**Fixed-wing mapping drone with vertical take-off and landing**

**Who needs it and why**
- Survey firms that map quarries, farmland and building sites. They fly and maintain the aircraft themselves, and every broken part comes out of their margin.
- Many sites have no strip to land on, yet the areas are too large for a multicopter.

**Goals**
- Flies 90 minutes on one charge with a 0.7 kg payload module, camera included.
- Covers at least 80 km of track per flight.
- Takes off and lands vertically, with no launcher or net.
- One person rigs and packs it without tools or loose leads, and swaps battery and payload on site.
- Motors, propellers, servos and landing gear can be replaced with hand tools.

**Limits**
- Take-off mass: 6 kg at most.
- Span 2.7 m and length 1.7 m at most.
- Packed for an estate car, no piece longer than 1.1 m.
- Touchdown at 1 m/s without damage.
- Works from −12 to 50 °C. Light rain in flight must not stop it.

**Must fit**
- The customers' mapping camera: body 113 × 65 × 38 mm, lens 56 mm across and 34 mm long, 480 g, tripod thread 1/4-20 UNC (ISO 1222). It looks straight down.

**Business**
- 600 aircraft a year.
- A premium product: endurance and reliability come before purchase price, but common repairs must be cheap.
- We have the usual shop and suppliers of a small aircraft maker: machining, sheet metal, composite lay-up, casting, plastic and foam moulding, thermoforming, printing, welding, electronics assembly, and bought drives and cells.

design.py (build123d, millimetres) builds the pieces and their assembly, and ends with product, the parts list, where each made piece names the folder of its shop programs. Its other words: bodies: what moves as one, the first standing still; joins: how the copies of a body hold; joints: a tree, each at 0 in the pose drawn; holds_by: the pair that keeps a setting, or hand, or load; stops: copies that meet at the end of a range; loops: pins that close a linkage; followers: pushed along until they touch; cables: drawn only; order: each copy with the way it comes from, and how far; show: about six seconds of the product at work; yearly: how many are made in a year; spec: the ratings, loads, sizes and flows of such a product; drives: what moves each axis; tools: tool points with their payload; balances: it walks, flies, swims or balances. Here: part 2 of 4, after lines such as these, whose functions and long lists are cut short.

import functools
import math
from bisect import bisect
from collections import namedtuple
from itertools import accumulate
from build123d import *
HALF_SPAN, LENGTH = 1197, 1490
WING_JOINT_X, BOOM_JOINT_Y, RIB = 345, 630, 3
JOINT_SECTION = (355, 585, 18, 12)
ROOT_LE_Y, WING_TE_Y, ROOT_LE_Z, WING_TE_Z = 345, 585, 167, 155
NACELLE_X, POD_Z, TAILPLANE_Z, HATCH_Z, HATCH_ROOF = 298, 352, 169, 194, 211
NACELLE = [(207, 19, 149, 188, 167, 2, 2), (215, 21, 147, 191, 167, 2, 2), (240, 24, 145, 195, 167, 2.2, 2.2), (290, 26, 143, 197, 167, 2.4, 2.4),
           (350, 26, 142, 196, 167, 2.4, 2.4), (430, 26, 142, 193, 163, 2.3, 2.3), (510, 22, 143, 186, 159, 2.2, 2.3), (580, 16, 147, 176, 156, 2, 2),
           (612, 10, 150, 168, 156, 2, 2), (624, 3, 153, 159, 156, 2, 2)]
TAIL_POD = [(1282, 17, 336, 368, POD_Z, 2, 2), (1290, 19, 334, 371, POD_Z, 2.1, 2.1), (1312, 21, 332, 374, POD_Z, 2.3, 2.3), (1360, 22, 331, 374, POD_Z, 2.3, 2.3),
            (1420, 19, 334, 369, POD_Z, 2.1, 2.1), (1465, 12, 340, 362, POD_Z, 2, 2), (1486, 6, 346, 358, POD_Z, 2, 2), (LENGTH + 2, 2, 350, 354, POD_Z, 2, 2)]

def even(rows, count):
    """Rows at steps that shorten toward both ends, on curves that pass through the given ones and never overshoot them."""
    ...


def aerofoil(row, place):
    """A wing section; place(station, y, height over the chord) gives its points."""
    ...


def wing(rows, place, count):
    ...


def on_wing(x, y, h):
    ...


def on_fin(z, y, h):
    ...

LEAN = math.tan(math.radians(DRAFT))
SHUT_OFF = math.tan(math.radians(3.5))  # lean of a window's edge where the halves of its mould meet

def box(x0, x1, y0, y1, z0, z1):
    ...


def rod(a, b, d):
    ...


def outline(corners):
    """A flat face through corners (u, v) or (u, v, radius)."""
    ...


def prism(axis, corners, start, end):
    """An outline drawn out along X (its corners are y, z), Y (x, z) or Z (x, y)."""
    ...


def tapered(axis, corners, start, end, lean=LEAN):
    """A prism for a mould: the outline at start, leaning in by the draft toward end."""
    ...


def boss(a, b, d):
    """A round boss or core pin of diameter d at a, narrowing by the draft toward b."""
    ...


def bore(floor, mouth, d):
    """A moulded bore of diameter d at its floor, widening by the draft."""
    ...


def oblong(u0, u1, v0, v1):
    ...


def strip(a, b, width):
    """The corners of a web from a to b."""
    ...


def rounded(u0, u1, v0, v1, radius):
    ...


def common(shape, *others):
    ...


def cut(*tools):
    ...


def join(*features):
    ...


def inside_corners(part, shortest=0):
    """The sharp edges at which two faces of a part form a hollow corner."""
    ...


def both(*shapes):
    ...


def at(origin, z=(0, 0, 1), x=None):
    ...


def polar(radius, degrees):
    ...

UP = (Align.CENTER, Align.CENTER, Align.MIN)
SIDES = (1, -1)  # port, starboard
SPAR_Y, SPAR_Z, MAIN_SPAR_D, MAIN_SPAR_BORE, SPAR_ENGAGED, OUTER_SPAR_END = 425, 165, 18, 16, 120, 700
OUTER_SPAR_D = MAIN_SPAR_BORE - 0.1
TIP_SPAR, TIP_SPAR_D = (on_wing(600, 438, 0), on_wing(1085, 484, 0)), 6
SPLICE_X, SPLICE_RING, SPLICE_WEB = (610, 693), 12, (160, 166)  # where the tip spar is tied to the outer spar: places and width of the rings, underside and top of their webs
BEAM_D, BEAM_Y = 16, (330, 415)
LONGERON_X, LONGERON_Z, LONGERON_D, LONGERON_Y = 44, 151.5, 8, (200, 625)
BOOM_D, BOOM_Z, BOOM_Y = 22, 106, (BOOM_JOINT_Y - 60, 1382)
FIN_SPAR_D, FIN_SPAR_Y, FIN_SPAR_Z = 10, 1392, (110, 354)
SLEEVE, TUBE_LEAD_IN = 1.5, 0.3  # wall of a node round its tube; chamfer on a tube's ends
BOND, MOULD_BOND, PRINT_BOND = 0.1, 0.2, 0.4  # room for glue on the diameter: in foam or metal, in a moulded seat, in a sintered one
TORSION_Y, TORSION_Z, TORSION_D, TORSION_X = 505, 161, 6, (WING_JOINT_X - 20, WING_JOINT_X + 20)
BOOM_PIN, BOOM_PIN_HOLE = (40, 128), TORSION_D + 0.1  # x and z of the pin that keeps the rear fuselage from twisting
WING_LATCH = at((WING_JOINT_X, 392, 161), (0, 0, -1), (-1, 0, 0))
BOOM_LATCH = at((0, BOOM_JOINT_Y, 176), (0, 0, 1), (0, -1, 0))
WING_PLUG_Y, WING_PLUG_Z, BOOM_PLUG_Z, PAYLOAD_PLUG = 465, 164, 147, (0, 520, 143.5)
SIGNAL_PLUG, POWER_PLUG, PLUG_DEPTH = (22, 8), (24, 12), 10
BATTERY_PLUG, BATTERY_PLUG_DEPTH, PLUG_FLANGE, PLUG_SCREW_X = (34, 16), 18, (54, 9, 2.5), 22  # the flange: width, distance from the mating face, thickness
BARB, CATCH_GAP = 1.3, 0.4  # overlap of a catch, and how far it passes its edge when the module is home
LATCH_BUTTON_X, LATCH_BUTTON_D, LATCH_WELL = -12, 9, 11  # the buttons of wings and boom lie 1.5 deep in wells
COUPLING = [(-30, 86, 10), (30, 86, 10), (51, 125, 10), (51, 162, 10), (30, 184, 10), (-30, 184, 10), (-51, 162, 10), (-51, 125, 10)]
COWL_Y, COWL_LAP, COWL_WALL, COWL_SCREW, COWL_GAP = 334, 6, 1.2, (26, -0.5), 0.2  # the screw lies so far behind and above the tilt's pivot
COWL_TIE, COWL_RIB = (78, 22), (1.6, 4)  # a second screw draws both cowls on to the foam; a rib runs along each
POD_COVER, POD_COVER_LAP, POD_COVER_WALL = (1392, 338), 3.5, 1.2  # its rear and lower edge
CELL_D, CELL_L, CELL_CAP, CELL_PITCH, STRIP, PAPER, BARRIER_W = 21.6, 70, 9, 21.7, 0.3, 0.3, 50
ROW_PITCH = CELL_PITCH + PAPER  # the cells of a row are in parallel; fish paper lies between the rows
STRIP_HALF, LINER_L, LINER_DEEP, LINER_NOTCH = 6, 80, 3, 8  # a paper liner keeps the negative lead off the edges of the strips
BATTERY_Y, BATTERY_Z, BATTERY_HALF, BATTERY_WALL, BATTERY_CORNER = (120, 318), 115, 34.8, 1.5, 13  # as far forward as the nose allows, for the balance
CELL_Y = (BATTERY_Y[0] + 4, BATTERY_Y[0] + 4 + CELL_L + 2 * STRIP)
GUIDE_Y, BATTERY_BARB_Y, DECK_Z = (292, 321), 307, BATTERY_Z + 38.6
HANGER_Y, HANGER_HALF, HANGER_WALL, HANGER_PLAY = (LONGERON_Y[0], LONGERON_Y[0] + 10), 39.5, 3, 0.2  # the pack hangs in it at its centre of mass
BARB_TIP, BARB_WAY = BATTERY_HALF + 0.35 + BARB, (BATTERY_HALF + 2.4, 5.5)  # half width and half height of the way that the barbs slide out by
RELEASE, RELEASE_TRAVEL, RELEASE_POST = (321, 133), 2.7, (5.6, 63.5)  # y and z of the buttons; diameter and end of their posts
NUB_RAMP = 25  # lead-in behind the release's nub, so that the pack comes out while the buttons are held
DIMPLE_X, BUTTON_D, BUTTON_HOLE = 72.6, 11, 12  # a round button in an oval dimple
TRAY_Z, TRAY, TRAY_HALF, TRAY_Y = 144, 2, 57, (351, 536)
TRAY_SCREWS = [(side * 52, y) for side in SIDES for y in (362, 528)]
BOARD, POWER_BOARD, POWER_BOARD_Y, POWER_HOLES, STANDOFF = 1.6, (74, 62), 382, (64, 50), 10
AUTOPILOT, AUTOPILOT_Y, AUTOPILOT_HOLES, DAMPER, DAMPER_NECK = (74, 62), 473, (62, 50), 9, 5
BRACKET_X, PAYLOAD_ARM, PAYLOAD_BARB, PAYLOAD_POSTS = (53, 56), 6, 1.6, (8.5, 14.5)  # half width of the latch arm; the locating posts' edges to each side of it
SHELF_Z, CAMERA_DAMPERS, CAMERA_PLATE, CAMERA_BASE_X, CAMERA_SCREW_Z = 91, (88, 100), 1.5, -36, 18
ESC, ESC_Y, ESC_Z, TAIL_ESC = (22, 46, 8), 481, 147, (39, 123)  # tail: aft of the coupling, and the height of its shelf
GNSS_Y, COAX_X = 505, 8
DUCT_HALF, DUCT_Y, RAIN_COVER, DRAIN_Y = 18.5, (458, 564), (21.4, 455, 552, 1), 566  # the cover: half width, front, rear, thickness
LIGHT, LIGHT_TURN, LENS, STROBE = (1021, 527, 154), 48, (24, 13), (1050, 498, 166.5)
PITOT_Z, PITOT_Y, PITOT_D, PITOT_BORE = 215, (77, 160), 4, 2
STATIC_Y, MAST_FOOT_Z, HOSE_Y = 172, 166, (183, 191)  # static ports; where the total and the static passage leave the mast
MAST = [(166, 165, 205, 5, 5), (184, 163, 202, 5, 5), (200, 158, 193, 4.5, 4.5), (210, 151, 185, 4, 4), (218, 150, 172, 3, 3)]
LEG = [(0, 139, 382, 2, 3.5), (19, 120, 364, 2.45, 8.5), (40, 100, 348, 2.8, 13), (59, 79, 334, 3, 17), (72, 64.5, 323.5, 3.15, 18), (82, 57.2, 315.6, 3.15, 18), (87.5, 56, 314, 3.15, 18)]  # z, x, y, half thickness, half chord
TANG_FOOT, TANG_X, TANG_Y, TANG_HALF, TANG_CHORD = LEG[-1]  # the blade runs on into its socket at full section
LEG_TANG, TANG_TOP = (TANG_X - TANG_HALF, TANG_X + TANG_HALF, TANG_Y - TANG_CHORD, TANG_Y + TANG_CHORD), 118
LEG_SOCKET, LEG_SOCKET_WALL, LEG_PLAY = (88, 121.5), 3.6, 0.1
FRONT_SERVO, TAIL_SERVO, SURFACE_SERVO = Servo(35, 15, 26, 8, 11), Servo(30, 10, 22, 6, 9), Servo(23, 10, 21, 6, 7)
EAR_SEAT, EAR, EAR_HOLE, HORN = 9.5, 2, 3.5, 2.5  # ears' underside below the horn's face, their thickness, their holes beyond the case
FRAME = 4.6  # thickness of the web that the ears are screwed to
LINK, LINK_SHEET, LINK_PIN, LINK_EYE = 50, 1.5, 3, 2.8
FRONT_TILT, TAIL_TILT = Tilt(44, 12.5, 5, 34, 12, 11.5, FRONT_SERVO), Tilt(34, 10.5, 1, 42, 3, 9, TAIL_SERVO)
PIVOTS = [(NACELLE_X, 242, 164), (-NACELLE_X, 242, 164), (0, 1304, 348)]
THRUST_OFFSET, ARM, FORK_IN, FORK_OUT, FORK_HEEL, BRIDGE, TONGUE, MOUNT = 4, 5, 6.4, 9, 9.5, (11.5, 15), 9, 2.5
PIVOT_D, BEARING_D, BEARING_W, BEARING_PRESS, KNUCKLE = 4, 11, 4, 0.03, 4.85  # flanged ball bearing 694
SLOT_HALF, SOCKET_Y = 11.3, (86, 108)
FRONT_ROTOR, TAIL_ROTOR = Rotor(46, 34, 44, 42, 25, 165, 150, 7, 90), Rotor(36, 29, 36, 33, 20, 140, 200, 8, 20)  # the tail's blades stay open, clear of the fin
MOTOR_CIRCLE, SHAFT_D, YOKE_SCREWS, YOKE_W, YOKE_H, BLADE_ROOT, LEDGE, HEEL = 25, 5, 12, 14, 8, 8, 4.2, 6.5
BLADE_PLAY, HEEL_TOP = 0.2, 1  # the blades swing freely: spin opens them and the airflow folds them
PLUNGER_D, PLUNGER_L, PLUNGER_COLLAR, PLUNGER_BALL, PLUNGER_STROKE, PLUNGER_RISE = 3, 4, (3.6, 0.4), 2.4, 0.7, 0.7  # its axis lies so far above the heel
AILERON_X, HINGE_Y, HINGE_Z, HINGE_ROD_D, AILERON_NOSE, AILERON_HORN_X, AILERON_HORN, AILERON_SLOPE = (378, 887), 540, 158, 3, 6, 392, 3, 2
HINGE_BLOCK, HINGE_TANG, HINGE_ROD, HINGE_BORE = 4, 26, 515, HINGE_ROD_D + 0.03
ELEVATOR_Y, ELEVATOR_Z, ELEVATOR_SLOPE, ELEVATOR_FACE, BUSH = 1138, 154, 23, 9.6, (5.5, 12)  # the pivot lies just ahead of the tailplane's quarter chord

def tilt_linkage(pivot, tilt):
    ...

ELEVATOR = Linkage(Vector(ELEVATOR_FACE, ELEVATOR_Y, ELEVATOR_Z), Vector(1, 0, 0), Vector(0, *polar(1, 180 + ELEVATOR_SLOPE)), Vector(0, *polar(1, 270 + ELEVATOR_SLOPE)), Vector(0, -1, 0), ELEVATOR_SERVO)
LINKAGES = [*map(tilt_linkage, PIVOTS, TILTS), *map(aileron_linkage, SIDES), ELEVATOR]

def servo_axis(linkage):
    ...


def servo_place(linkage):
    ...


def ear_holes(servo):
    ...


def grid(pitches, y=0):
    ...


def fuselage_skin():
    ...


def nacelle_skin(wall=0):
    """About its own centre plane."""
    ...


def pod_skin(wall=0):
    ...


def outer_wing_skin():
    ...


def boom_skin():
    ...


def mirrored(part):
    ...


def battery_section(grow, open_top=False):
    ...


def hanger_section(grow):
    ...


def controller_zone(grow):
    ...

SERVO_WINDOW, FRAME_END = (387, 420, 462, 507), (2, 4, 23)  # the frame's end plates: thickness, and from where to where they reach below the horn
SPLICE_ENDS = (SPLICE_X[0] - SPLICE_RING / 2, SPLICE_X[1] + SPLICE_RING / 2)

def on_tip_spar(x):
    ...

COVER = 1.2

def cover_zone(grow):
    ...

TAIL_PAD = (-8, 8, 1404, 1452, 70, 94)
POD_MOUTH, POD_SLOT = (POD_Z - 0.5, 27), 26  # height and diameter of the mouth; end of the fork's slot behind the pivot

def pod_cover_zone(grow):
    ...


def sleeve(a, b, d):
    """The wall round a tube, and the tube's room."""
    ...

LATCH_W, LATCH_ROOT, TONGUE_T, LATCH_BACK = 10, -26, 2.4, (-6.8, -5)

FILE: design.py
def latch(reach):
    """A sprung tongue with barb and button in a stiff frame. The joint's face is x = 0; the frame bears on its own plate, the barb hooks behind the other."""
    half, hook, (back, front) = LATCH_W / 2, RIB + CATCH_GAP, LATCH_BACK
    with BuildPart() as part:
        join(prism("Y", [(LATCH_ROOT, -TONGUE_T), (hook + 6, -TONGUE_T), (hook + 6, -0.6), (hook + 1.1, BARB + 0.1), (hook, BARB + 0.1), (hook, 0), (LATCH_ROOT, 0)], -half, half))
        join(box(LATCH_ROOT - 3, LATCH_ROOT + 1, -half - 2.4, half + 2.4, back, 0), box(LATCH_ROOT, -RIB, -half - 2.4, half + 2.4, back, front))
        join(box(LATCH_ROOT, -RIB, half + 0.6, half + 2.4, back, -0.5), box(LATCH_ROOT, -RIB, -half - 2.4, -half - 0.6, back, -0.5))  # cheeks
        join(prism("Y", [(-RIB - 1, back), (RIB - 1, back), (RIB, back + 0.6), (RIB, front), (-RIB - 1, front)], -half - 0.1, half + 0.1))  # tenon through both plates
        join(box(-RIB - 2, -RIB, -half - 3, half + 3, back - 2.5, front), rod((LATCH_BUTTON_X, 0, -0.5), (LATCH_BUTTON_X, 0, reach), LATCH_BUTTON_D))  # foot, button
    return part.part


def make_wing_latch():
    return latch(5.5)


def make_boom_latch():
    return latch(16.5)


def latch_seat(place):
    return box(-RIB - 1, 1, -LATCH_W / 2 - 0.4, LATCH_W / 2 + 0.4, LATCH_BACK[0] - 0.3, BARB + 0.4).moved(place)


def latch_window(place):
    return box(-1, RIB + 1, -LATCH_W / 2 - 0.5, LATCH_W / 2 + 0.5, LATCH_BACK[0] - 0.3, 0.1).moved(place)


def plug_window(place, size):
    return box(-size[0] / 2 - 0.15, size[0] / 2 + 0.15, -size[1] / 2 - 0.15, size[1] / 2 + 0.15, -12, 12).moved(place)


def wing_plug_place(side=1):
    return at((side * WING_JOINT_X, WING_PLUG_Y, WING_PLUG_Z), (side, 0, 0), (0, 1, 0))


BOOM_PLUG_PLACE = at((0, BOOM_JOINT_Y, BOOM_PLUG_Z), (0, 1, 0), (1, 0, 0))
BATTERY_PLUG_PLACE = at((0, BATTERY_Y[1] + 0.1, BATTERY_Z), (0, 1, 0), (1, 0, 0))


def joint_rib(way, window, sockets):
    """The aerofoil plate on one side of the wing joint; sockets: y, z, bore and length of those for spar and torsion pin."""
    x = WING_JOINT_X
    with BuildPart() as rib:
        extrude(Face(aerofoil((x, *JOINT_SECTION), on_wing)), amount=RIB, dir=(way, 0, 0))
        for y, z, d, length in sockets:
            join(boss((x + way * RIB, y, z), (x + way * length, y, z), d + 2 * SLEEVE + 0.2))
            cut(bore((x, y, z), (x + way * length, y, z), d))
        cut(window, plug_window(wing_plug_place(), SIGNAL_PLUG))
    return rib.part


@functools.cache
def make_port_joint_rib():
    return joint_rib(-1, latch_window(WING_LATCH), [(SPAR_Y, SPAR_Z, MAIN_SPAR_D + MOULD_BOND, 13), (TORSION_Y, TORSION_Z, TORSION_D + 0.3, 15)])


@functools.cache
def make_port_root_rib():
    return joint_rib(1, latch_seat(WING_LATCH), [(SPAR_Y, SPAR_Z, OUTER_SPAR_D + MOULD_BOND, 15), (TORSION_Y, TORSION_Z, TORSION_D + MOULD_BOND, 20)])


def make_starboard_joint_rib():
    return mirrored(make_port_joint_rib())


def make_starboard_root_rib():
    return mirrored(make_port_root_rib())


def make_spar_node():
    """Joins a nacelle beam to the main spar."""
    with BuildPart() as node:
        wall, room = sleeve((-12, 0, 0), (12, 0, 0), MAIN_SPAR_D)
        join(wall, rod((0, -36, 0), (0, 0, 0), BEAM_D + 2 * SLEEVE))
        cut(room, rod((0, -36, 0), (0, BEAM_Y[1] - SPAR_Y, 0), BEAM_D + PRINT_BOND))
    return node.part


@functools.cache
def make_port_spar_splice():
    """Two rings on the outer spar hold a sleeve for the tip spar, and lead its bending past the foam."""
    (x0, x1), half = SPLICE_ENDS, SPLICE_RING / 2
    with BuildPart() as splice:
        join(rod(on_tip_spar(x0 - 1), on_tip_spar(x1 + 1), TIP_SPAR_D + 2 * SLEEVE))
        for x in SPLICE_X:
            join(rod((x - half, SPAR_Y, SPAR_Z), (x + half, SPAR_Y, SPAR_Z), OUTER_SPAR_D + 2 * SLEEVE), box(x - half, x + half, SPAR_Y, on_tip_spar(x).Y - 1, *SPLICE_WEB))
        cut(rod((x0, SPAR_Y, SPAR_Z), (x1, SPAR_Y, SPAR_Z), OUTER_SPAR_D + PRINT_BOND), rod(*TIP_SPAR, TIP_SPAR_D + PRINT_BOND))
    return splice.part


def make_starboard_spar_splice():
    return mirrored(make_port_spar_splice())


def make_cross_node():
    """Joins a longeron to the main spar; the payload's latch hooks into its eye, and the posts beside the latch stand in its two slots."""
    rise, floor, (inner, outer), (near, far) = SPAR_Z - LONGERON_Z, TRAY_Z + TRAY - LONGERON_Z, (x - LONGERON_X for x in BRACKET_X), PAYLOAD_POSTS
    with BuildPart() as node:
        ring, spar = sleeve((-5.4, 0, rise), (5.4, 0, rise), MAIN_SPAR_D)
        wall, longeron = sleeve((0, -far - 3, 0), (0, far + 3, 0), LONGERON_D)
        join(ring, wall, box(-4, 4, -8, 8, 0, rise - 4), box(2, outer + 2.7, -far - 3, far + 3, floor + 0.5, floor + 3.5))
        cut(box(-2.5, 2.5, -4, 4, 2, rise - 7))  # the tubes are bonded to each other where they cross
        cut(spar, longeron, box(inner - 2.7, outer + 0.1, -PAYLOAD_ARM - 0.4, PAYLOAD_ARM + 0.4, floor - 1, floor + 5))
        slot = box(inner - 0.2, outer + 0.6, near - 0.3, far + 0.3, floor - 1, floor + 5)
        cut(slot, slot.mirror(Plane.XZ))
    return node.part


def make_battery_hanger():
    """A hoop on the tips of both longerons; the pack slides through it into its guide."""
    (front, rear), z, half, (way, way_half) = HANGER_Y, BATTERY_Z, BATTERY_HALF + HANGER_PLAY, BARB_WAY

    def opening(y, grow):
        side, corner = half + grow, BATTERY_CORNER + grow
        return Plane.XZ.offset(-y).location * outline([(0, z - side - 0.6), (side, z - side, corner), (side, z + side, corner), (0, z + side + 0.6), (-side, z + side, corner), (-side, z - side, corner)])

    with BuildPart() as hanger:
        wall, longeron = sleeve((LONGERON_X, front, LONGERON_Z), (LONGERON_X, rear, LONGERON_Z), LONGERON_D)
        join(prism("Y", hanger_section(0), front, rear), *both(wall, prism("Y", strip((31, z + 29), (LONGERON_X, LONGERON_Z), 6), front, rear)))
        cut(Solid.make_loft([opening(y, grow).outer_wire() for y, grow in ((front, 1), (front + 2, 0), (rear, 0))], ruled=True))  # with its lead-in
        cut(*both(longeron), box(-way, way, front, rear, z - way_half, z + way_half))
    return hanger.part


def make_tray_lug():
    reach, floor = TRAY_SCREWS[0][0] - LONGERON_X, TRAY_Z + TRAY - LONGERON_Z
    with BuildPart() as lug:
        join(rod((0, -6, 0), (0, 6, 0), LONGERON_D + 2 * SLEEVE - 0.2), rod((reach, 0, floor), (reach, 0, floor + 10), 7), box(0, reach, -2.5, 2.5, floor + 1, floor + 9))
        cut(rod((0, -7, 0), (0, 7, 0), LONGERON_D + PRINT_BOND), rod((reach, 0, floor), (reach, 0, floor + 10), 2.2))
    return lug.part


def leg_socket_core(bottom):
    """The tang's room, with round ends; it widens by the draft toward the mouth."""
    mouth = LEG_SOCKET[0] - 0.5
    with BuildPart() as core:
        for z in (bottom, mouth, TANG_TOP + 0.4):
            play = LEG_PLAY + LEAN * (TANG_TOP - max(z, mouth))
            with BuildSketch(Plane.XY.offset(z)):
                with Locations((TANG_X, TANG_Y)):
                    SlotOverall(2 * (TANG_CHORD + play), 2 * (TANG_HALF + play), rotation=90)
        loft(ruled=True)
        fillet(core.edges().group_by(Axis.Z)[-1], 1)
    return core.part


def on_plug_screw(side, aft):
    return Vector(side * PLUG_SCREW_X, BATTERY_PLUG_PLACE.position.Y + aft, BATTERY_Z)


GUIDE_WALL, LEG_WEB, LEG_WEBS_TOP, BOSS_R = 2.5, 3.2, 108.5, 1
GUIDE_R, GUIDE_FLOOR = GUIDE_WALL / 2, BATTERY_PLUG_PLACE.position.Y
SOCKET_BLOCK = [edge + way * (LEG_SOCKET_WALL + LEG_PLAY + 0.2) for edge, way in zip(LEG_TANG, (-1, 1, -1, 1))]


def guide_cores():
    """What the mould draws out of the battery guide: forward, and aft."""
    (front, rear), z = GUIDE_Y, BATTERY_Z
    with BuildPart() as room:
        join(tapered("Y", battery_section(0.25 + 58 * LEAN), GUIDE_FLOOR - 58, GUIDE_FLOOR))
        fillet(room.edges().group_by(Axis.Y)[-1], GUIDE_R)
    window = tapered("Y", oblong(BATTERY_HALF - 2.5, BATTERY_HALF + 6, z - 6, z + 6), rear, BATTERY_BARB_Y - CATCH_GAP, SHUT_OFF)
    longeron = bore((LONGERON_X, front, LONGERON_Z), (LONGERON_X, rear, LONGERON_Z), LONGERON_D + MOULD_BOND)
    return room.part, both(window, longeron, rod(on_plug_screw(1, 0), on_plug_screw(1, PLUG_FLANGE[1]), 2.4))


def guide_sleeve():
    """What lies ahead of the parting: sleeve, deck and the longerons' bosses, and two webs a side that carry the legs' sockets."""
    (front, rear), (low, high), (x0, x1, *_) = GUIDE_Y, LEG_SOCKET, SOCKET_BLOCK
    with BuildPart() as part:
        join(tapered("Y", battery_section(GUIDE_WALL), rear, front), tapered("Y", oblong(-LONGERON_X, LONGERON_X, DECK_Z - 3, DECK_Z), rear, front))
        join(*both(boss((LONGERON_X, rear, LONGERON_Z), (LONGERON_X, front, LONGERON_Z), LONGERON_D + 4.4), tapered("Y", strip((32, BATTERY_Z + 25.5), (LONGERON_X, LONGERON_Z), 3.6), rear, front)))
        fillet(inside_corners(part.part), BOSS_R)
        join(*both(tapered("Y", oblong(x0, x1, low, high), rear, front), *[tapered("Y", oblong(30, x0 + 4, web, web + LEG_WEB), rear, front) for web in (low, LEG_WEBS_TOP - LEG_WEB)]))
        join(tapered("Y", oblong(-x0 - 4, x0 + 4, low, LEG_WEBS_TOP), rear, GUIDE_FLOOR))  # the bulkhead runs out to the sockets
        fillet(inside_corners(part.part), GUIDE_R)
        join(tapered("Y", oblong(-34, 34, DECK_Z - 3, DECK_Z), rear, 268))
    return part.part


def guide_ties():
    """What lies aft of the parting: two ribs tie the legs' sockets together, and two bosses take the battery plug's screws."""
    rear, (low, high), (x0, x1, _, y1) = GUIDE_Y[1], LEG_SOCKET, SOCKET_BLOCK
    with BuildPart() as part:
        join(box(-x1 - 5, x1 + 5, GUIDE_FLOOR, rear, low - 5, high + 5), *both(tapered("Y", oblong(x0, x1, low, high), rear, y1)))
        join(*[tapered("Y", oblong(-x0 - 4, x0 + 4, rib, rib + LEG_WEB), rear, y1) for rib in (low, LEG_WEBS_TOP - 3 - LEG_WEB)])
        join(*both(boss(on_plug_screw(1, rear - GUIDE_FLOOR), on_plug_screw(1, PLUG_FLANGE[1]), 6.6)))
        fillet(inside_corners(part.part), GUIDE_R)
        add(tapered("Y", oblong(-x1, x1, low, high), rear, y1).fuse(box(-34, 34, rear, y1, low - 2, low + 1)), mode=Mode.INTERSECT)
        cut(*both(box(x0 - 2, x0 + 0.5, rear, y1, LEG_WEBS_TOP - 0.2, high + 1).cut(tapered("Y", oblong(x0, x1, low, high), rear, y1))))  # the bulkhead ends below
    return part.part


def make_battery_guide():
    """Sleeve and contact bulkhead for the battery, with the sockets of legs and longerons and a deck for the radios."""
    (front, rear), z, (low, high), (x0, x1, y0, y1), (room, aft) = GUIDE_Y, BATTERY_Z, LEG_SOCKET, SOCKET_BLOCK, guide_cores()
    corners = [[(BATTERY_HALF + 2, front - 1), (x0 - 0.3, y0 + 3.8), (x0 + 4.5, y0 - 1)], [(x1 - 4.5, y0 - 1), (x1 + 1, y0 + 4.5), (x1 + 1, y0 - 1)], [(x1 - 4.5, y1 + 1), (x1 + 1, y1 - 4.5), (x1 + 1, y1 + 1)]]
    waist = [(x0 + 4.5, y1 + 1), (x0 - 0.3, y1 - 3.8), (16, y1 - 6, 40), (-16, y1 - 6, 40), (0.3 - x0, y1 - 3.8), (-x0 - 4.5, y1 + 1)]
    with BuildPart() as guide:
        join(guide_sleeve(), guide_ties())
        cut(*both(*[prism("Z", corner, low - 3, high + 1) for corner in corners]), prism("Z", waist, low - 3, high + 1))  # an even wall round each socket
        cut(room, *aft, *both(leg_socket_core(low - 5)), plug_window(BATTERY_PLUG_PLACE, BATTERY_PLUG))
        cut(*[prism("Y", rounded(-20, 20, z + h - 4, z + h + 4, 3.5), rear - 5, rear + 1) for h in (-18.2, 18, 28)])  # cooling air
    return guide.part


@functools.cache
def make_port_battery_release():
    """A stiff slider on two parallel leaves: its nub moves as far as the button on its post, and pushes the battery's barb out of the guide's window."""
    (front, _), z, wall, (y, high) = GUIDE_Y, BATTERY_Z, BATTERY_HALF + GUIDE_WALL, RELEASE
    inner, outer, bottom, top = wall + RELEASE_TRAVEL, 57, z + 8, z + 24
    tip, face, land = BARB_TIP + 0.25, BATTERY_BARB_Y + 0.3, BATTERY_BARB_Y + 4
    ramp = (inner - tip) / math.tan(math.radians(NUB_RAMP))
    with BuildPart() as release:
        join(box(wall - 0.15, outer, front, front + 3.5, bottom, top), box(wall - 0.15, wall + 1.2, front, front + 12, bottom - 4, top))  # root and its foot on the guide
        join(*[box(x, x + 1, front, y, bottom, top) for x in (inner, outer - 1)])  # leaves
        join(prism("Y", [(inner, z - 3), (inner + 5, z - 3), (inner + 7.5, bottom), (outer, bottom), (outer, top), (inner, top)], y - 2.5, y + 3))  # slider; it bottoms on the guide
        join(prism("Z", [(tip, face), (inner + 5, face), (inner + 5, y), (inner, y), (inner, land + ramp), (tip, land)], z - 3, z + 3))  # arm and nub
        join(rod((outer - 1, y, high), (RELEASE_POST[1], y, high), RELEASE_POST[0]))
    return release.part


def make_release_button():
    """Its face lies on z = 0; it slides in the foam and is bonded on the post."""
    post_d, post_x = RELEASE_POST
    floor = DIMPLE_X - 0.2 - post_x
    with BuildPart() as button:
        Cylinder(BUTTON_D / 2, floor + 4, align=UP)
        chamfer(button.edges().filter_by(GeomType.CIRCLE), 0.6)
        with Locations((0, 0, floor)):
            Cylinder((post_d + PRINT_BOND) / 2, 4, align=UP, mode=Mode.SUBTRACT)
    return button.part


def make_starboard_battery_release():
    return mirrored(make_port_battery_release())


def coupling_plate(way, window):
    with BuildPart() as plate:
        add(prism("Y", COUPLING, BOOM_JOINT_Y, BOOM_JOINT_Y + way * RIB))
        cut(window, plug_window(BOOM_PLUG_PLACE, POWER_PLUG), *both(*[rod((x, 600, z), (x, 660, z), d) for x, z, d in ((25, 165, 18), (27, 107, 14))]))  # cooling air
    return plate.part


BOOM_SOCKET_D, PIN_SOCKET = BOOM_D + 0.2, 13


def on_boom_pin(aft):
    return Vector(BOOM_PIN[0], BOOM_JOINT_Y + aft, BOOM_PIN[1])


def make_body_coupling():
    """Its reamed socket takes the boom tube, and a drilled one the torsion pin; webs lead the load to the longerons."""
    y, back, tip = BOOM_JOINT_Y, BOOM_JOINT_Y - RIB, BOOM_Y[0]
    with BuildPart() as coupling:
        join(box(-60, 60, back, y, 80, 190), boss((0, back, BOOM_Z), (0, tip, BOOM_Z), BOOM_D + 5.6), boss(on_boom_pin(-RIB), on_boom_pin(-PIN_SOCKET), TORSION_D + 4.6))
        join(*both(boss((LONGERON_X, back, LONGERON_Z), (LONGERON_X, tip, LONGERON_Z), LONGERON_D + 4.4), tapered("Y", strip((0, BOOM_Z), (LONGERON_X, LONGERON_Z), 2.6), back, tip)))
        fillet(inside_corners(coupling.part), RIB / 2)
        cut(prism("X", [(tip - 1, BOOM_Z + 13), (y - 32, LONGERON_Z - 7), (y - 32, 160), (tip - 1, 160)], -60, 60))  # the webs slope down to the boom's socket
        add(coupling_plate(-1, latch_window(BOOM_LATCH)).fuse(prism("Y", COUPLING, tip, back)), mode=Mode.INTERSECT)
        cut(*both(bore((LONGERON_X, LONGERON_Y[1], LONGERON_Z), (LONGERON_X, y - 32, LONGERON_Z), LONGERON_D + MOULD_BOND)), rod((0, BOOM_Y[0], BOOM_Z), (0, y, BOOM_Z), BOOM_SOCKET_D))
        cut(Solid.make_cone(BOOM_SOCKET_D / 2 + 0.8, BOOM_SOCKET_D / 2, 0.8, Plane((0, y, BOOM_Z), z_dir=(0, -1, 0))))  # lead-in
        cut(rod(on_boom_pin(0), on_boom_pin(-PIN_SOCKET), BOOM_PIN_HOLE), Solid.make_cone(BOOM_PIN_HOLE / 2 + 0.6, BOOM_PIN_HOLE / 2, 0.6, Plane(on_boom_pin(0), z_dir=(0, -1, 0))))
    return coupling.part

def make_boom_coupling():
    """Bonded to the boom tube and the torsion pin; its shelf carries the tail's speed controller, which slides in through the plate."""
    y, back, (esc_y, esc_z) = BOOM_JOINT_Y, BOOM_JOINT_Y + RIB, TAIL_ESC
    with BuildPart() as coupling:
        add(coupling_plate(1, latch_seat(BOOM_LATCH)))
        cut(prism("Y", oblong(-ESC[0] / 2 - 0.5, ESC[0] / 2 + 0.5, esc_z, esc_z + ESC[2] + 4), y - 1, back + 1))
        join(boss((0, back, BOOM_Z), (0, y + 36, BOOM_Z), BOOM_D + 4.6), tapered("Y", oblong(-1.2, 1.2, BOOM_Z + 10, esc_z - 1), back, y + 35))
        join(tapered("Y", oblong(-ESC[0] / 2, ESC[0] / 2, esc_z - 2.8, esc_z), back, back + esc_y + ESC[1] / 2))
        join(boss(on_boom_pin(RIB), on_boom_pin(20), TORSION_D + 4.6))
        cut(bore((0, y, BOOM_Z), (0, y + 36, BOOM_Z), BOOM_D + MOULD_BOND), bore(on_boom_pin(0), on_boom_pin(20), TORSION_D + MOULD_BOND))
    return coupling.part


def make_corner_node():
    """Joins the fin spar to the boom tube."""
    with BuildPart() as node:
        end = BOOM_Y[1] - FIN_SPAR_Y
        join(rod((0, end - 20, 0), (0, 8, 0), BOOM_D + 2 * SLEEVE), rod((0, 0, 0), (0, 0, 34), FIN_SPAR_D + 4))
        cut(rod((0, end - 21, 0), (0, end, 0), BOOM_D + PRINT_BOND), rod((0, 0, FIN_SPAR_Z[0] - BOOM_Z), (0, 0, 35), FIN_SPAR_D + PRINT_BOND), rod((0, end - 1, -4), (0, 9, -4), 11))
    return node.part


PAYLOAD_CATCH = TRAY_Z + TRAY + 3.5 + CATCH_GAP


def bracket_holes():
    return [Vector(CAMERA_DAMPERS[0] / 2, side * CAMERA_DAMPERS[1] / 2, SHELF_Z) for side in SIDES]


def payload_bracket_blank():
    """Shelf for two camera dampers, with a latch arm that is pressed through the foam side, between two ribbed posts that locate the compartment."""
    (x, y, _), (inner, outer), catch = bracket_holes()[0], BRACKET_X, PAYLOAD_CATCH
    half, floor, rim, arm, (near, far), top = y + 8, SHELF_Z - 2.2, SHELF_Z + 12, PAYLOAD_ARM, PAYLOAD_POSTS, PAYLOAD_CATCH + 3
    post = common(prism("X", [(near, rim - 1), (far, rim - 1), (far, top - 2.5), (far - 1.5, top), (near + 1.5, top), (near, top - 2.5)], inner, outer),
                  prism("Y", [(inner, rim - 1), (outer, rim - 1), (outer, top), (inner + 1.5, top), (inner, top - 3)], near, far))
    rib = common(tapered("X", oblong((near + far) / 2 - 1.2, (near + far) / 2 + 1.2, rim + 0.1, TRAY_Z), outer, outer + 7),
                 prism("Y", [(outer, rim), (outer + 7, rim), (outer + 7, rim + 6), (outer + 1, TRAY_Z), (outer, TRAY_Z)], near, far))
    with BuildPart() as bracket:
        join(prism("X", [(-half, floor), (half, floor), (half, rim, 4), (arm, rim, 1), (arm, catch), (-arm, catch), (-arm, rim, 1), (-half, rim, 4)], inner, outer))
        join(prism("Y", [(inner, catch), (outer + PAYLOAD_BARB, catch), (outer + PAYLOAD_BARB, catch + 0.8), (outer - 0.8, catch + 5), (inner, catch + 5)], -arm, arm))
        join(post, rib, post.mirror(Plane.XZ), rib.mirror(Plane.XZ))
        join(*[tapered("X", oblong(centre - 8, centre + 8, floor, SHELF_Z + 0.1), inner, x - 7) for centre in (-y, y)])
        join(tapered("X", rounded(-5, 5, 133.5, 136.5, 1), outer, 66.4))  # button
    return bracket.part


@functools.cache
def make_payload_bracket():
    with BuildPart() as bracket:
        add(payload_bracket_blank())
        with Locations(*bracket_holes()):
            Hole(DAMPER_NECK / 2)
    return bracket.part


def tray_outline():
    with BuildSketch() as tray:
        with Locations((0, sum(TRAY_Y) / 2)):
            RectangleRounded(2 * TRAY_HALF, TRAY_Y[1] - TRAY_Y[0], 4)
        with Locations(*[(side * TRAY_HALF, SPAR_Y) for side in SIDES]):
            RectangleRounded(18, 2 * PAYLOAD_POSTS[1] + 6, 3, mode=Mode.SUBTRACT)  # the payload's latch arms and posts pass here
        with Locations((0, POWER_BOARD_Y)):
            RectangleRounded(50, 36, 6, mode=Mode.SUBTRACT)
        with Locations((0, AUTOPILOT_Y)):
            RectangleRounded(46, 52, 6, mode=Mode.SUBTRACT)
        with Locations(PAYLOAD_PLUG[:2]):
            Rectangle(SIGNAL_PLUG[0] + 0.3, SIGNAL_PLUG[1] + 0.3, mode=Mode.SUBTRACT)
        with Locations(*TRAY_SCREWS, *grid(POWER_HOLES, POWER_BOARD_Y)):
            Circle(1.7, mode=Mode.SUBTRACT)
        with Locations(*grid(AUTOPILOT_HOLES, AUTOPILOT_Y)):
            Circle(DAMPER_NECK / 2, mode=Mode.SUBTRACT)
    return tray.sketch


def make_avionics_tray():
    with BuildPart() as tray:
        extrude(tray_outline(), amount=TRAY)
    return tray.part


def rain_cover_outline():
    half, front, rear, _ = RAIN_COVER
    with BuildSketch() as cover:
        with Locations((0, (front + rear) / 2)):
            RectangleRounded(2 * half, rear - front, 1)
        with Locations((COAX_X, GNSS_Y)):
            Circle(1.5, mode=Mode.SUBTRACT)  # for the antenna's lead, sealed with silicone
    return cover.sketch


def make_rain_cover():
    """Floor of the hatch's air duct: air and rain pass over the boards and fall behind them, where the belly has a drain."""
    with BuildPart() as cover:
        extrude(rain_cover_outline(), amount=RAIN_COVER[3])
    return cover.part


CAMERA_TAB, CAMERA_TAB_H, CAMERA_LENS_D, CAMERA_BEND, CAMERA_SCREW_HOLE = 30, 27, 56, 1.5, 6.6


def camera_plate_outline():
    """The flat part of the camera plate, with reliefs beside the tab."""
    with BuildSketch() as plate:
        RectangleRounded(CAMERA_DAMPERS[0] + 14, CAMERA_DAMPERS[1] + 14, 6)
        with Locations((CAMERA_BASE_X + CAMERA_BEND + 2, 0)):
            Rectangle(30, 76, align=(Align.MAX, Align.CENTER), mode=Mode.SUBTRACT)
        with Locations((-CAMERA_BASE_X - CAMERA_BEND, 0)):
            Rectangle(30, 76, align=(Align.MIN, Align.CENTER), mode=Mode.SUBTRACT)
        with Locations((CAMERA_BASE_X + CAMERA_BEND, 0)):
            Rectangle(3, CAMERA_TAB, align=(Align.MIN, Align.CENTER))
        Circle(CAMERA_LENS_D / 2 + 0.5, mode=Mode.SUBTRACT)
        with Locations(*grid(CAMERA_DAMPERS)):
            Circle(DAMPER_NECK / 2, mode=Mode.SUBTRACT)
    return plate.sketch


def make_camera_plate():
    t, r, x = CAMERA_PLATE, CAMERA_BEND, CAMERA_BASE_X
    with BuildPart() as plate:
        extrude(camera_plate_outline(), amount=t)
        with BuildSketch(Plane.XZ):
            with BuildLine():
                RadiusArc((x + r, 0), (x - t, t + r), r + t)
                Polyline((x - t, t + r), (x - t, CAMERA_TAB_H), (x, CAMERA_TAB_H), (x, t + r))
                RadiusArc((x + r, t), (x, t + r), r)
                Line((x + r, t), (x + r, 0))
            make_face()
        extrude(amount=CAMERA_TAB / 2, both=True)
        cut(rod((x - 3, 0, CAMERA_SCREW_Z), (x + 1, 0, CAMERA_SCREW_Z), CAMERA_SCREW_HOLE))  # 1/4-20 UNC camera screw, ISO 1222
    return plate.part


# ---------------------------------------------------------------- fittings that show
@functools.cache
def make_port_leg():
    # A sprung blade, of one thickness across its chord so that it moulds sound
    rows = even(LEG, 13)
    slopes = [*((b[1] - a[1]) / (b[0] - a[0]) for a, b in zip([rows[0], *rows], rows[1:])), 0]
    with BuildPart() as leg:
        for (z, x, y, thick, chord), slope in zip(rows, slopes):
            with BuildSketch(Plane.XY.offset(z)):
                with Locations((x, y)):
                    SlotOverall(2 * chord, 2 * thick * math.hypot(1, slope), rotation=90)
        loft()
        extrude(leg.faces().sort_by(Axis.Z)[-1], amount=TANG_TOP - TANG_FOOT)
        chamfer(leg.edges().group_by(Axis.Z)[-1], 0.8)
    return leg.part


def make_starboard_leg():
    return mirrored(make_port_leg())


def make_pitot_mast():
    with BuildPart() as mast:
        add(wing(MAST, on_fin, 9))
        with BuildSketch(Plane.YZ):
            with Locations((0, PITOT_Z)):
                with BuildLine():
                    Polyline((136, PITOT_Z + 3.2), (136, PITOT_Z), (182, PITOT_Z))
                    Spline((182, PITOT_Z), (172, PITOT_Z + 3.8), (158, PITOT_Z + 4.6), (136, PITOT_Z + 3.2))
            make_face()
        revolve(axis=Axis((0, 0, PITOT_Z), (0, 1, 0)))
        cut(fuselage_skin())
        join(box(-3, 3, 170, 196, MAST_FOOT_Z, 180))
        cut(rod((0, 135, PITOT_Z), (0, PITOT_Y[1], PITOT_Z), PITOT_D + PRINT_BOND), rod((0, 140, PITOT_Z), (0, 165, PITOT_Z), 2.5), rod((0, 163, PITOT_Z + 0.5), (0, HOSE_Y[0] + 1, MAST_FOOT_Z - 3), 3))
        cut(rod((-6, STATIC_Y, PITOT_Z), (6, STATIC_Y, PITOT_Z), 1.5), rod((0, STATIC_Y - 0.4, PITOT_Z + 1), (0, HOSE_Y[1] + 1, MAST_FOOT_Z - 3), 3))  # a static port in each side
    return mast.part


def make_pitot_tube():
    return round_bar(PITOT_D, PITOT_BORE, PITOT_Y[1] - PITOT_Y[0])


def make_tail_pad():
    with BuildPart() as pad:
        join(common(boom_skin(), box(*TAIL_PAD)))
    return pad.part


@functools.cache
def make_port_servo_cover():
    with BuildPart() as cover:
        join(common(outer_wing_skin(), cover_zone(0)))
    return cover.part


def make_starboard_servo_cover():
    return mirrored(make_port_servo_cover())


def on_cowl_screw(x, i=0, place=COWL_SCREW):
    """A point on the screw's axis, about the centre plane of tilt unit i."""
    return Vector(x, PIVOTS[i][1] + place[0], PIVOTS[i][2] + place[1])


def cowl_rib(skin, wall, side, i, y0, y1):
    """It runs through the screw's post, and spreads its hold along the wall."""
    (thick, high), z = COWL_RIB, on_cowl_screw(0, i).Z
    blank = common(skin(wall / 2), box(*sorted((0, side * 40)), y0, y1, z - thick / 2, z + thick / 2))
    return blank.cut(skin(wall + high))


COWL_FLOOR = 1.8  # under the screw's head


def cowl_posts(side):
    """Their places and feet: the front one stands on the tilt housing's web, the rear one on the other cowl's."""
    return [(COWL_SCREW, FRONT_TILT.face - EAR_SEAT - FRAME * (side < 0)), (COWL_TIE, 0)]


@functools.cache
def cowl(side):
    """One side of a nacelle's front, with the mouth and the fork's slot; it laps over the foam."""
    (front, *_), y = NACELLE[0], PIVOTS[0][1]
    with BuildPart() as half:
        join(common(nacelle_skin(), box(*sorted((side * COWL_GAP / 2, side * 40)), front - 1, COWL_Y - COWL_GAP, 120, 210)))
        cut(common(nacelle_skin(COWL_WALL), box(-40, 40, front + COWL_WALL, COWL_Y + 1, 120, 210)))
        cut(rod((0, front - 1, ROOT_LE_Z), (0, front + 3, ROOT_LE_Z), 31), prism("Z", [(-SLOT_HALF, front - 1), (SLOT_HALF, front - 1), (SLOT_HALF, y + 30, 8), (-SLOT_HALF, y + 30, 8)], 160, 205))
        join(cowl_rib(nacelle_skin, COWL_WALL, side, 0, front + 8, COWL_Y - COWL_LAP - 1))
        for place, foot in cowl_posts(side):
            on_axis = lambda x: on_cowl_screw(x, 0, place)
            join(common(rod(on_axis(foot), on_axis(side * 40), 8.6 if side < 0 else 6.6), nacelle_skin(COWL_WALL / 2)))
            if side < 0:
                cut(rod(on_axis(foot - COWL_FLOOR), on_axis(-40), 6), rod(on_axis(0), on_axis(-40), 3.2))
            else:
                cut(rod(on_axis(0), on_axis(12.5), 2.3))
    return half.part


def make_left_cowl():
    return cowl(1)


def make_right_cowl():
    return cowl(-1)


def make_pod_cover():
    """The port side of the tail pod's front; it lies in a rebate, and its post is screwed to the tilt housing's web."""
    (front, *_), (mouth_z, mouth_d), web = TAIL_POD[0], POD_MOUTH, TAIL_TILT.face - EAR_SEAT
    with BuildPart() as cover:
        join(common(pod_skin(), pod_cover_zone(0), box(COWL_GAP, 40, front - 1, LENGTH, 300, 400)))
        cut(common(pod_skin(POD_COVER_WALL), box(-40, 40, front + POD_COVER_WALL, LENGTH, 300, 400)), box(-40, 40, front - 1, front + POD_COVER_WALL, 300, POD_COVER[1] + POD_COVER_LAP + COWL_GAP))
        cut(rod((0, front - 1, mouth_z), (0, front + 3, mouth_z), mouth_d), box(-SLOT_HALF, SLOT_HALF, front - 1, PIVOTS[2][1] + POD_SLOT, POD_Z, 385))
        join(common(rod(on_cowl_screw(web, 2), on_cowl_screw(40, 2), 7.2), pod_skin(POD_COVER_WALL / 2)), cowl_rib(pod_skin, POD_COVER_WALL, 1, 2, front + 14, POD_COVER[0] - 6))
        cut(rod(on_cowl_screw(web + COWL_FLOOR, 2), on_cowl_screw(40, 2), 4.7), rod(on_cowl_screw(0, 2), on_cowl_screw(40, 2), 2.4))
    return cover.part


@functools.cache
def make_controller_cover():
    """Under a nacelle; the speed controller is bonded on its two rails, with the heat plate in the window."""
    half, reach = ESC[0] / 2, ESC[1] / 2
    with BuildPart() as cover:
        join(common(nacelle_skin(), controller_zone(0)))
        join(*both(common(box(half - 3.5, half, ESC_Y - reach, ESC_Y + reach, 130, ESC_Z), nacelle_skin().moved(Location((0, 0, COVER / 2))))))
        cut(prism("Z", rounded(-7.8, 7.8, ESC_Y - 19, ESC_Y + 19, 2), 130, ESC_Z + 1))
    return cover.part


LENS_WALL = 1.2


def lens_dome(wall):
    long, wide = (size - wall for size in LENS)
    with BuildPart() as dome:
        Sphere(wide, arc_size1=0, align=UP)
        scale(by=(long / wide, 1, 1))
    return dome.part


def make_light_lens():
    with BuildPart() as lens:
        add(lens_dome(0))
        cut(lens_dome(LENS_WALL))
    return lens.part


def spinner_body(rotor, wall):
    """The ogive of a spinner, or the room inside it."""
    r, h = rotor.d / 2 - 1, rotor.spinner
    with BuildPart() as ogive:
        with BuildSketch(Plane.XZ):
            with BuildLine():
                ThreePointArc((r - wall, 0), (0.76 * r - 1.05 * wall, 0.55 * h), (4.3, h - 2.6 * wall))
                Polyline((4.3, h - 2.6 * wall), *([(4.1, h - 10), (0, h - 10)] if wall else [(0, h)]), (0, 0), (r - wall, 0))
            make_face()
        revolve(axis=Axis.Z)
    return ogive.part


SPINNER_COUNTERBORE = 6.5  # DIN 974-1 for an M3 cap screw


def spinner_tools(rotor):
    """What the core forms (room, notches for the yoke, shaft socket), and the screw's seat."""
    h, notch = rotor.spinner, rotor.seat + YOKE_H + 1.5 - rotor.height
    notches = prism("X", [(-YOKE_W / 2 - 1.2, -0.5), (YOKE_W / 2 + 1.2, -0.5), (YOKE_W / 2 + 0.2, notch, 1.5), (-YOKE_W / 2 - 0.2, notch, 1.5)], -25, 25)
    return [spinner_body(rotor, 1.5), notches, rod((0, 0, h - 11), (0, 0, h - 6), SHAFT_D + 0.1), rod((0, 0, h - 7), (0, 0, h - 3.5), 3.4)], bore((0, 0, h - 3.5), (0, 0, h + 1), SPINNER_COUNTERBORE)


def spinner(rotor):
    rooms, seat = spinner_tools(rotor)
    with BuildPart() as cap:
        add(spinner_body(rotor, 0))
        cut(*rooms, seat)
    return cap.part


def make_front_spinner():
    return spinner(FRONT_ROTOR)


def make_tail_spinner():
    return spinner(TAIL_ROTOR)


# ---------------------------------------------------------------- battery case
BATTERY_LENGTH, BATTERY_MID = BATTERY_Y[1] - BATTERY_Y[0], sum(BATTERY_Y) / 2


def battery_body(wall):
    """One half of the case, or the room in it, with one degree of draft; X is out from the seam."""
    deep, end, lean = BATTERY_HALF - wall, BATTERY_LENGTH / 2 - wall, 0.6
    section = prism("Y", [(0, -deep - lean), (deep, -deep, BATTERY_CORNER - wall), (deep, deep, BATTERY_CORNER - wall), (0, deep + lean)], -end - 1, end + 1)
    with BuildPart() as half:
        join(common(section, prism("Z", [(-1, -end), (deep + 1, -end + lean), (deep + 1, end - lean), (-1, end)], -40, 40)))
        fillet([edge for edge in half.edges() if abs(edge.center().Y) > end - 1 and edge.center().X > 1], 1.5 * BATTERY_WALL - wall)
    return half.part


def battery_tools():
    """The notch for the socket, the slot round the latch arm, and the barb."""
    y, x, root, (w, h) = BATTERY_BARB_Y - BATTERY_MID, BATTERY_HALF, 280 - BATTERY_MID, BATTERY_PLUG
    notch = prism("Y", [(-1, -h / 2 - 0.2), (w / 2 + 0.1, -h / 2 - 0.1), (w / 2 + 0.1, h / 2 + 0.1), (-1, h / 2 + 0.2)], BATTERY_LENGTH / 2 - 3, BATTERY_LENGTH / 2 + 1)
    slot = prism("X", [(root, 6.5), (y + 8, 6.5), (y + 8, -6.5), (root, -6.5), (root, -5), (y + 6.5, -5), (y + 6.5, 5), (root, 5)], x - 3, x + 1)
    return notch, slot, prism("Z", [(x - 0.5, y), (BARB_TIP, y), (BARB_TIP, y + 2), (x, y + 6.3), (x - 0.5, y + 6.3)], -4, 4)


def battery_seam():
    """The tongue along one edge of the seam, and the rebate along the other, which takes the other half's."""
    z, end = BATTERY_HALF - BATTERY_WALL + 0.6, BATTERY_LENGTH / 2 - 5
    return box(-1, 0.5, -end, end, z, z + 0.7), box(-0.5, 1.1, -end - 0.2, end + 0.2, -z - 0.75, -z + 0.2)


SADDLE_R = 0.4


def cell_saddles():
    """Two ribs for each layer of cells, and the beds in which the outer column is bonded."""
    high, places = BATTERY_HALF - 0.2, [y + along - BATTERY_MID for y in CELL_Y for along in (15, CELL_L - 15)]
    ribs = [common(tapered("X", oblong(y - 0.5, y + 0.5, -high, high), BATTERY_HALF - 1, CELL_PITCH + 4), battery_body(0.5)) for y in places]
    return ribs, [rod((CELL_PITCH, places[0] - 2, row * ROW_PITCH), (CELL_PITCH, places[-1] + 2, row * ROW_PITCH), CELL_D + MOULD_BOND) for row in (-1, 0, 1)]


@functools.cache
def make_battery_shell():
    (notch, slot, barb), (tongue, rebate), (ribs, beds) = battery_tools(), battery_seam(), cell_saddles()
    with BuildPart() as shell:
        join(battery_body(0))
        cut(battery_body(BATTERY_WALL))
        join(*ribs)
        fillet(inside_corners(shell.part, 2), SADDLE_R)
        join(barb.cut(battery_body(BATTERY_WALL)))
        cut(*beds, notch, slot, rebate)
        join(tongue)
    return shell.part


def strip_outline(rows):
    return outline(rounded(-CELL_PITCH - 6, CELL_PITCH + 6, -(rows - 1) * ROW_PITCH / 2 - STRIP_HALF, (rows - 1) * ROW_PITCH / 2 + STRIP_HALF, 3))


def cell_strip(rows):
    with BuildPart() as part:
        extrude(strip_outline(rows), amount=STRIP)
    return part.part


def make_cell_strip():
    return cell_strip(1)


def make_cell_bridge():
    return cell_strip(2)


# ---------------------------------------------------------------- tilt units and control linkages
def servo_frame(servo):
    """Plate and its window and pilot holes, in the servo's coordinates."""
    (near, far), half = ear_holes(servo), servo.width / 2
    plate = prism("Z", rounded(near - 3, far + 3, -half - 1.6, half + 1.6, 1), -EAR_SEAT - FRAME, -EAR_SEAT)
    return plate, [box(-servo.nose - 0.3, servo.length - servo.nose + 0.3, -half - 0.3, half + 0.3, -40, 0), *[rod((x, 0, -EAR_SEAT - 8), (x, 0, -EAR_SEAT), 1.7) for x in (near, far)]]


def make_servo_frame():
    """Its end plates fill the wing's pocket from wall to wall, so that the link's force presses on the foam."""
    (plate, holes), (end, top, bottom), half = servo_frame(SURFACE_SERVO), FRAME_END, SURFACE_SERVO.width / 2
    far, near = (round(servo_axis(LINKAGES[3]).Y) - y + way * 2 * BOND for y, way in zip(SERVO_WINDOW[2:], (-1, 1)))
    with BuildPart() as frame:
        join(plate, box(near, far, -half - 1.6, half + 1.6, -EAR_SEAT - FRAME, -EAR_SEAT))
        join(*[box(x, x + end, -half - 0.2, half + 0.2, -bottom, -top) for x in (near, far - end)])
        cut(*holes)
    return frame.part


def tilted(y, z, degrees):
    """A point of the fork when it leans back."""
    c, s = polar(1, degrees)
    return y * c + z * s, z * c - y * s


Socket = namedtuple("Socket", "floor mouth d")
FRONT_SOCKET = Socket(Vector(0, BEAM_Y[0], SPAR_Z) - (0, *PIVOTS[0][1:]), Vector(0, SOCKET_Y[1], SPAR_Z - PIVOTS[0][2]), BEAM_D)
TAIL_SOCKET = Socket(Vector(0, FIN_SPAR_Y, FIN_SPAR_Z[1]) - PIVOTS[2], Vector(0, FIN_SPAR_Y - PIVOTS[2][1], -15), FIN_SPAR_D)
HOUSING_RIM, KNUCKLE_D = 2.4, 15


COWL_HOLES = {FRONT_TILT: 3.2, TAIL_TILT: 1.7}  # the cowls' screw passes through the web; the pod cover's cuts its thread there


def tilt_housing(tilt, socket, seat_d=BEARING_D - BEARING_PRESS):
    """Knuckle with the bearing seat, both hard stops, an I-section beam that takes the servo in its web, and the socket for beam or fin spar."""
    place, servo, (floor, mouth, d) = servo_place(tilt_linkage((0, 0, 0), tilt)), tilt.servo, socket
    _, y, z = place.position
    top, bottom, far, seat = z + servo.width / 2 + 3, -KNUCKLE_D / 2, y + ear_holes(servo)[1] + 2.8, tilt.face - EAR_SEAT
    low, high = (tilted(FORK_HEEL, BRIDGE[0] + up, tilt.back) for up in (-1, 1.5))  # back stop
    side = [(0, 6), (low[0] + 0.5, 6), low, high, (high[0] + 3, high[1]), (30, top), (floor.Y - 1, top), (floor.Y - 1, bottom), (1, bottom + 0.2)]
    pocket = [(8.5, bottom + HOUSING_RIM), (far, bottom + HOUSING_RIM), (far, top - HOUSING_RIM), (30, top - HOUSING_RIM), (high[0] + 3, high[1] - HOUSING_RIM), (high[0] + 3, 3.6), (8.5, 3.6)]
    chin = rod((0, -40, 0), (0, 0, 0), 2 * tilt.chin)
    with BuildPart() as housing:
        join(*both(boss((0, 0, 0), (KNUCKLE, 0, 0), KNUCKLE_D), tapered("X", side, 0, KNUCKLE), tapered("X", [(-12, -ARM), (-12, 1 - tilt.chin), (-2, -6.2), (-2, -ARM)], 0, KNUCKLE)))
        join(*both(common(chin, tapered("X", oblong(17 - tilt.rise, -8, -20, -ARM), 0, 15))))  # forward stop
        with BuildSketch(Plane(floor, z_dir=(1, 0, 0), x_dir=mouth - floor)):
            add(outline([(-4.5, 0), ((mouth - floor).length, 0), ((mouth - floor).length, d / 2 + 2), (-1, d / 2 + 2), (-2.4, d / 2 - 1)]))
        revolve(axis=Axis(floor, mouth - floor))
        cut(tapered("X", pocket, KNUCKLE + 3, seat), tapered("X", pocket, -KNUCKLE - 3, seat - FRAME), *[hole.moved(place) for hole in servo_frame(servo)[1]])
        cut(bore(floor, mouth, d + MOULD_BOND), rod((-10, 0, 0), (10, 0, 0), seat_d), rod((-10, *COWL_SCREW), (10, *COWL_SCREW), COWL_HOLES[tilt]))
    return housing.part


@functools.cache
def make_front_tilt_housing():
    return tilt_housing(FRONT_TILT, FRONT_SOCKET)


def make_tail_tilt_housing():
    return tilt_housing(TAIL_TILT, TAIL_SOCKET)


FORK_CORNER, FORK_SCREW, CRANK_BOSS = 2.2, 5, 5.6


def fork_outline(tilt):
    """The fork from the side, as (y, z) about its pivot."""
    return outline([(-ARM, tilt.rise), (-ARM, -ARM, 4.5), (FORK_HEEL, -ARM, 8), (FORK_HEEL, BRIDGE[1], 2), (ARM, BRIDGE[1] + 4.5, 4), (ARM, tilt.rise)])


def crank_at(tilt):
    return polar(tilt.servo.crank, 90 - tilt.lean)


def fork(tilt):
    with BuildPart() as part:
        with BuildSketch(Plane.YZ):
            add(fork_outline(tilt))
        extrude(amount=FORK_OUT, both=True)
        with BuildSketch(Plane.YZ.offset(FORK_OUT)):
            with Locations(crank_at(tilt)):
                Circle(CRANK_BOSS / 2)
        extrude(amount=tilt.face - FORK_OUT)
        cut(prism("Y", rounded(-FORK_IN, FORK_IN, -20, BRIDGE[0], FORK_CORNER), -10, 15), prism("Y", rounded(-FORK_IN, FORK_IN, BRIDGE[1], 70, FORK_CORNER), -10, 15))
        cut(rod((-10, 0, 0), (10, 0, 0), PIVOT_D), rod((-10, 0, tilt.rise - FORK_SCREW), (10, 0, tilt.rise - FORK_SCREW), 3.4))
        cut(rod((FORK_IN - 2.2, *crank_at(tilt)), (tilt.face, *crank_at(tilt)), 2))
    return part.part


def make_front_fork():
    return fork(FRONT_TILT)


def make_tail_fork():
    return fork(TAIL_TILT)


TONGUE_W, LEAD_HOLE = 2 * FORK_IN - 0.05, 7


def mount_holes(rotor):
    """Places of the motor screws, and of the holes for leads and cooling air."""
    return [polar(MOTOR_CIRCLE / 2, 90 * k) for k in range(4)], [polar(rotor.d / 2 - 5.5, a) for a in (45, 135)]


def motor_mount(rotor):
    screws, vents = mount_holes(rotor)
    with BuildPart() as mount:
        Cylinder(rotor.d / 2, MOUNT, align=UP)
        with BuildSketch():
            with Locations((0, -THRUST_OFFSET)):
                RectangleRounded(TONGUE_W, 2 * ARM, 1)
        extrude(amount=-TONGUE)
        with Locations(*screws):
            Hole(1.7)  # 4 x M3 on a 25 circle
        with Locations(*vents):
            Hole(LEAD_HOLE / 2)
        cut(rod((-10, -THRUST_OFFSET, -FORK_SCREW), (10, -THRUST_OFFSET, -FORK_SCREW), 3))
    return mount.part


def make_front_motor_mount():
    return motor_mount(FRONT_ROTOR)


def make_tail_motor_mount():
    return motor_mount(TAIL_ROTOR)


YOKE_END, YOKE_SLOT, YOKE_CORNER, YOKE_FLOOR = 3.5, BLADE_ROOT + BLADE_PLAY, 1.6, 2
HEEL_ROOM, PLUNGER_Z = HEEL + 0.9, YOKE_H / 2 + HEEL_TOP + PLUNGER_RISE


def yoke_slots(rotor):
    """Plan of one blade's slot: down to the ledge, and right through."""
    return [rounded(rotor.pin - reach, rotor.pin + 12, -YOKE_SLOT / 2, YOKE_SLOT / 2, YOKE_CORNER) for reach in (HEEL_ROOM, LEDGE)]


def yoke(rotor):
    step, through = yoke_slots(rotor)
    with BuildPart() as bar:
        with BuildSketch():
            RectangleRounded(2 * (rotor.pin + YOKE_END), YOKE_W, 1.5)
        extrude(amount=YOKE_H)
        Hole(SHAFT_D / 2)
        with GridLocations(YOKE_SCREWS, 0, 2, 1):
            Hole(1.7)
        tools = [prism("Z", step, YOKE_FLOOR, YOKE_H + 1), prism("Z", through, -1, YOKE_H + 1),
                 rod((rotor.pin, -YOKE_W, YOKE_H / 2), (rotor.pin, YOKE_W, YOKE_H / 2), LINK_PIN),
                 rod((YOKE_SCREWS / 2, 0, PLUNGER_Z), (rotor.pin, 0, PLUNGER_Z), PLUNGER_D)]
        cut(*tools, *[tool.rotate(Axis.Z, 180) for tool in tools])
    return bar.part


def make_front_yoke():
    return yoke(FRONT_ROTOR)


def make_tail_yoke():
    return yoke(TAIL_ROTOR)


PIN_D, PIN_HEAD, PIN_GRIP, PIN_GROOVE, PIN_TIP = PIVOT_D - 0.02, (6, 1.2), 2 * FORK_OUT + 0.3, (3.2, 0.7), 1.2


def make_pivot_pin():
    """Head on z = 0, shank down to a groove for a DIN 6799 clip."""
    r, (head_d, head_h), (groove_d, groove_w) = PIN_D / 2, PIN_HEAD, PIN_GROOVE
    end = -PIN_GRIP - groove_w - PIN_TIP
    with BuildPart() as pin:
        with BuildSketch(Plane.XZ):
            add(outline([(0, head_h), (head_d / 2, head_h), (head_d / 2, 0), (r, 0), (r, -PIN_GRIP), (groove_d / 2, -PIN_GRIP), (groove_d / 2, -PIN_GRIP - groove_w),
                         (r, -PIN_GRIP - groove_w), (r, end + 0.4), (r - 0.4, end), (0, end)]))
        revolve(axis=Axis.Z)
    return pin.part


def link_outline(eye=LINK_PIN):
    with BuildSketch() as shape:
        with Locations((LINK / 2, 0)):
            SlotCenterToCenter(LINK, 2 * LINK_EYE)
        with Locations((0, 0), (LINK, 0)):
            Circle(eye / 2, mode=Mode.SUBTRACT)
    return shape.sketch


def make_link():
    with BuildPart() as link:
        extrude(link_outline(), amount=LINK_SHEET)
    return link.part


def aileron_horn_outline():
    """About the hinge rod: X aft, Y up."""
    crank = SURFACE_SERVO.crank
    return outline([(-3.6, -3.6, 3.5), (23, -3.6, 1.5), (23, 1, 1.5), (3.6, 3.6, 2), (2.9, crank + 2.9, 2.6), (-2.9, crank + 2.9, 2.6)])


def make_aileron_horn():
    with BuildPart() as horn:
        extrude(aileron_horn_outline(), amount=AILERON_HORN)
        Hole((HINGE_ROD_D + BOND) / 2)
        with Locations((0, SURFACE_SERVO.crank)):
            Hole(1)
    return horn.part


def hinge_block(bore_d):
    with BuildPart() as block:
        with BuildSketch(Plane.YZ):
            add(outline([(-HINGE_TANG, -3.5), (3.5, -3.5, 3.4), (3.5, 3.5, 3.4), (-HINGE_TANG, 3.5)]))
            Circle(bore_d / 2, mode=Mode.SUBTRACT)
        extrude(amount=HINGE_BLOCK / 2, both=True)
    return block.part


def make_hinge_block():
    return hinge_block(HINGE_BORE)


def make_elevator_bracket():
    """Sits on the boom tube, and carries the elevator servo and the rocker's pivot."""
    place, y, z = servo_place(ELEVATOR), ELEVATOR_Y, ELEVATOR_Z
    plate, holes = servo_frame(SURFACE_SERVO)
    x = ELEVATOR_FACE - EAR_SEAT
    with BuildPart() as bracket:
        join(*[rod((0, y0, BOOM_Z), (0, y0 + 20, BOOM_Z), BOOM_D + 2 * SLEEVE) for y0 in (y - 74, y - 8)])
        join(plate.moved(place), box(x - FRAME, x, y - 72, y, BOOM_Z + 10, place.position.Z - 6), box(x - FRAME, x, y - 36, y, BOOM_Z + 10, 136))
        with BuildSketch(Plane.YZ):
            add(outline([(y - 7, BOOM_Z + 9), (y + 9, BOOM_Z + 9), (y + 4.5, z + 4.5, 4), (y - 4.5, z + 4.5, 4)]))
            with Locations((y, z)):
                Circle(BUSH[0] / 2 - 0.04, mode=Mode.SUBTRACT)
        extrude(amount=FORK_IN - 0.3, both=True)
        cut(rod((0, y - 80, BOOM_Z), (0, y + 20, BOOM_Z), BOOM_D + PRINT_BOND), *[hole.moved(place) for hole in holes])
    return bracket.part


ROCKER_EYE = PIVOT_D - 0.05  # reamed 0.02 larger, and so tight on the pin, which turns in the bush alone
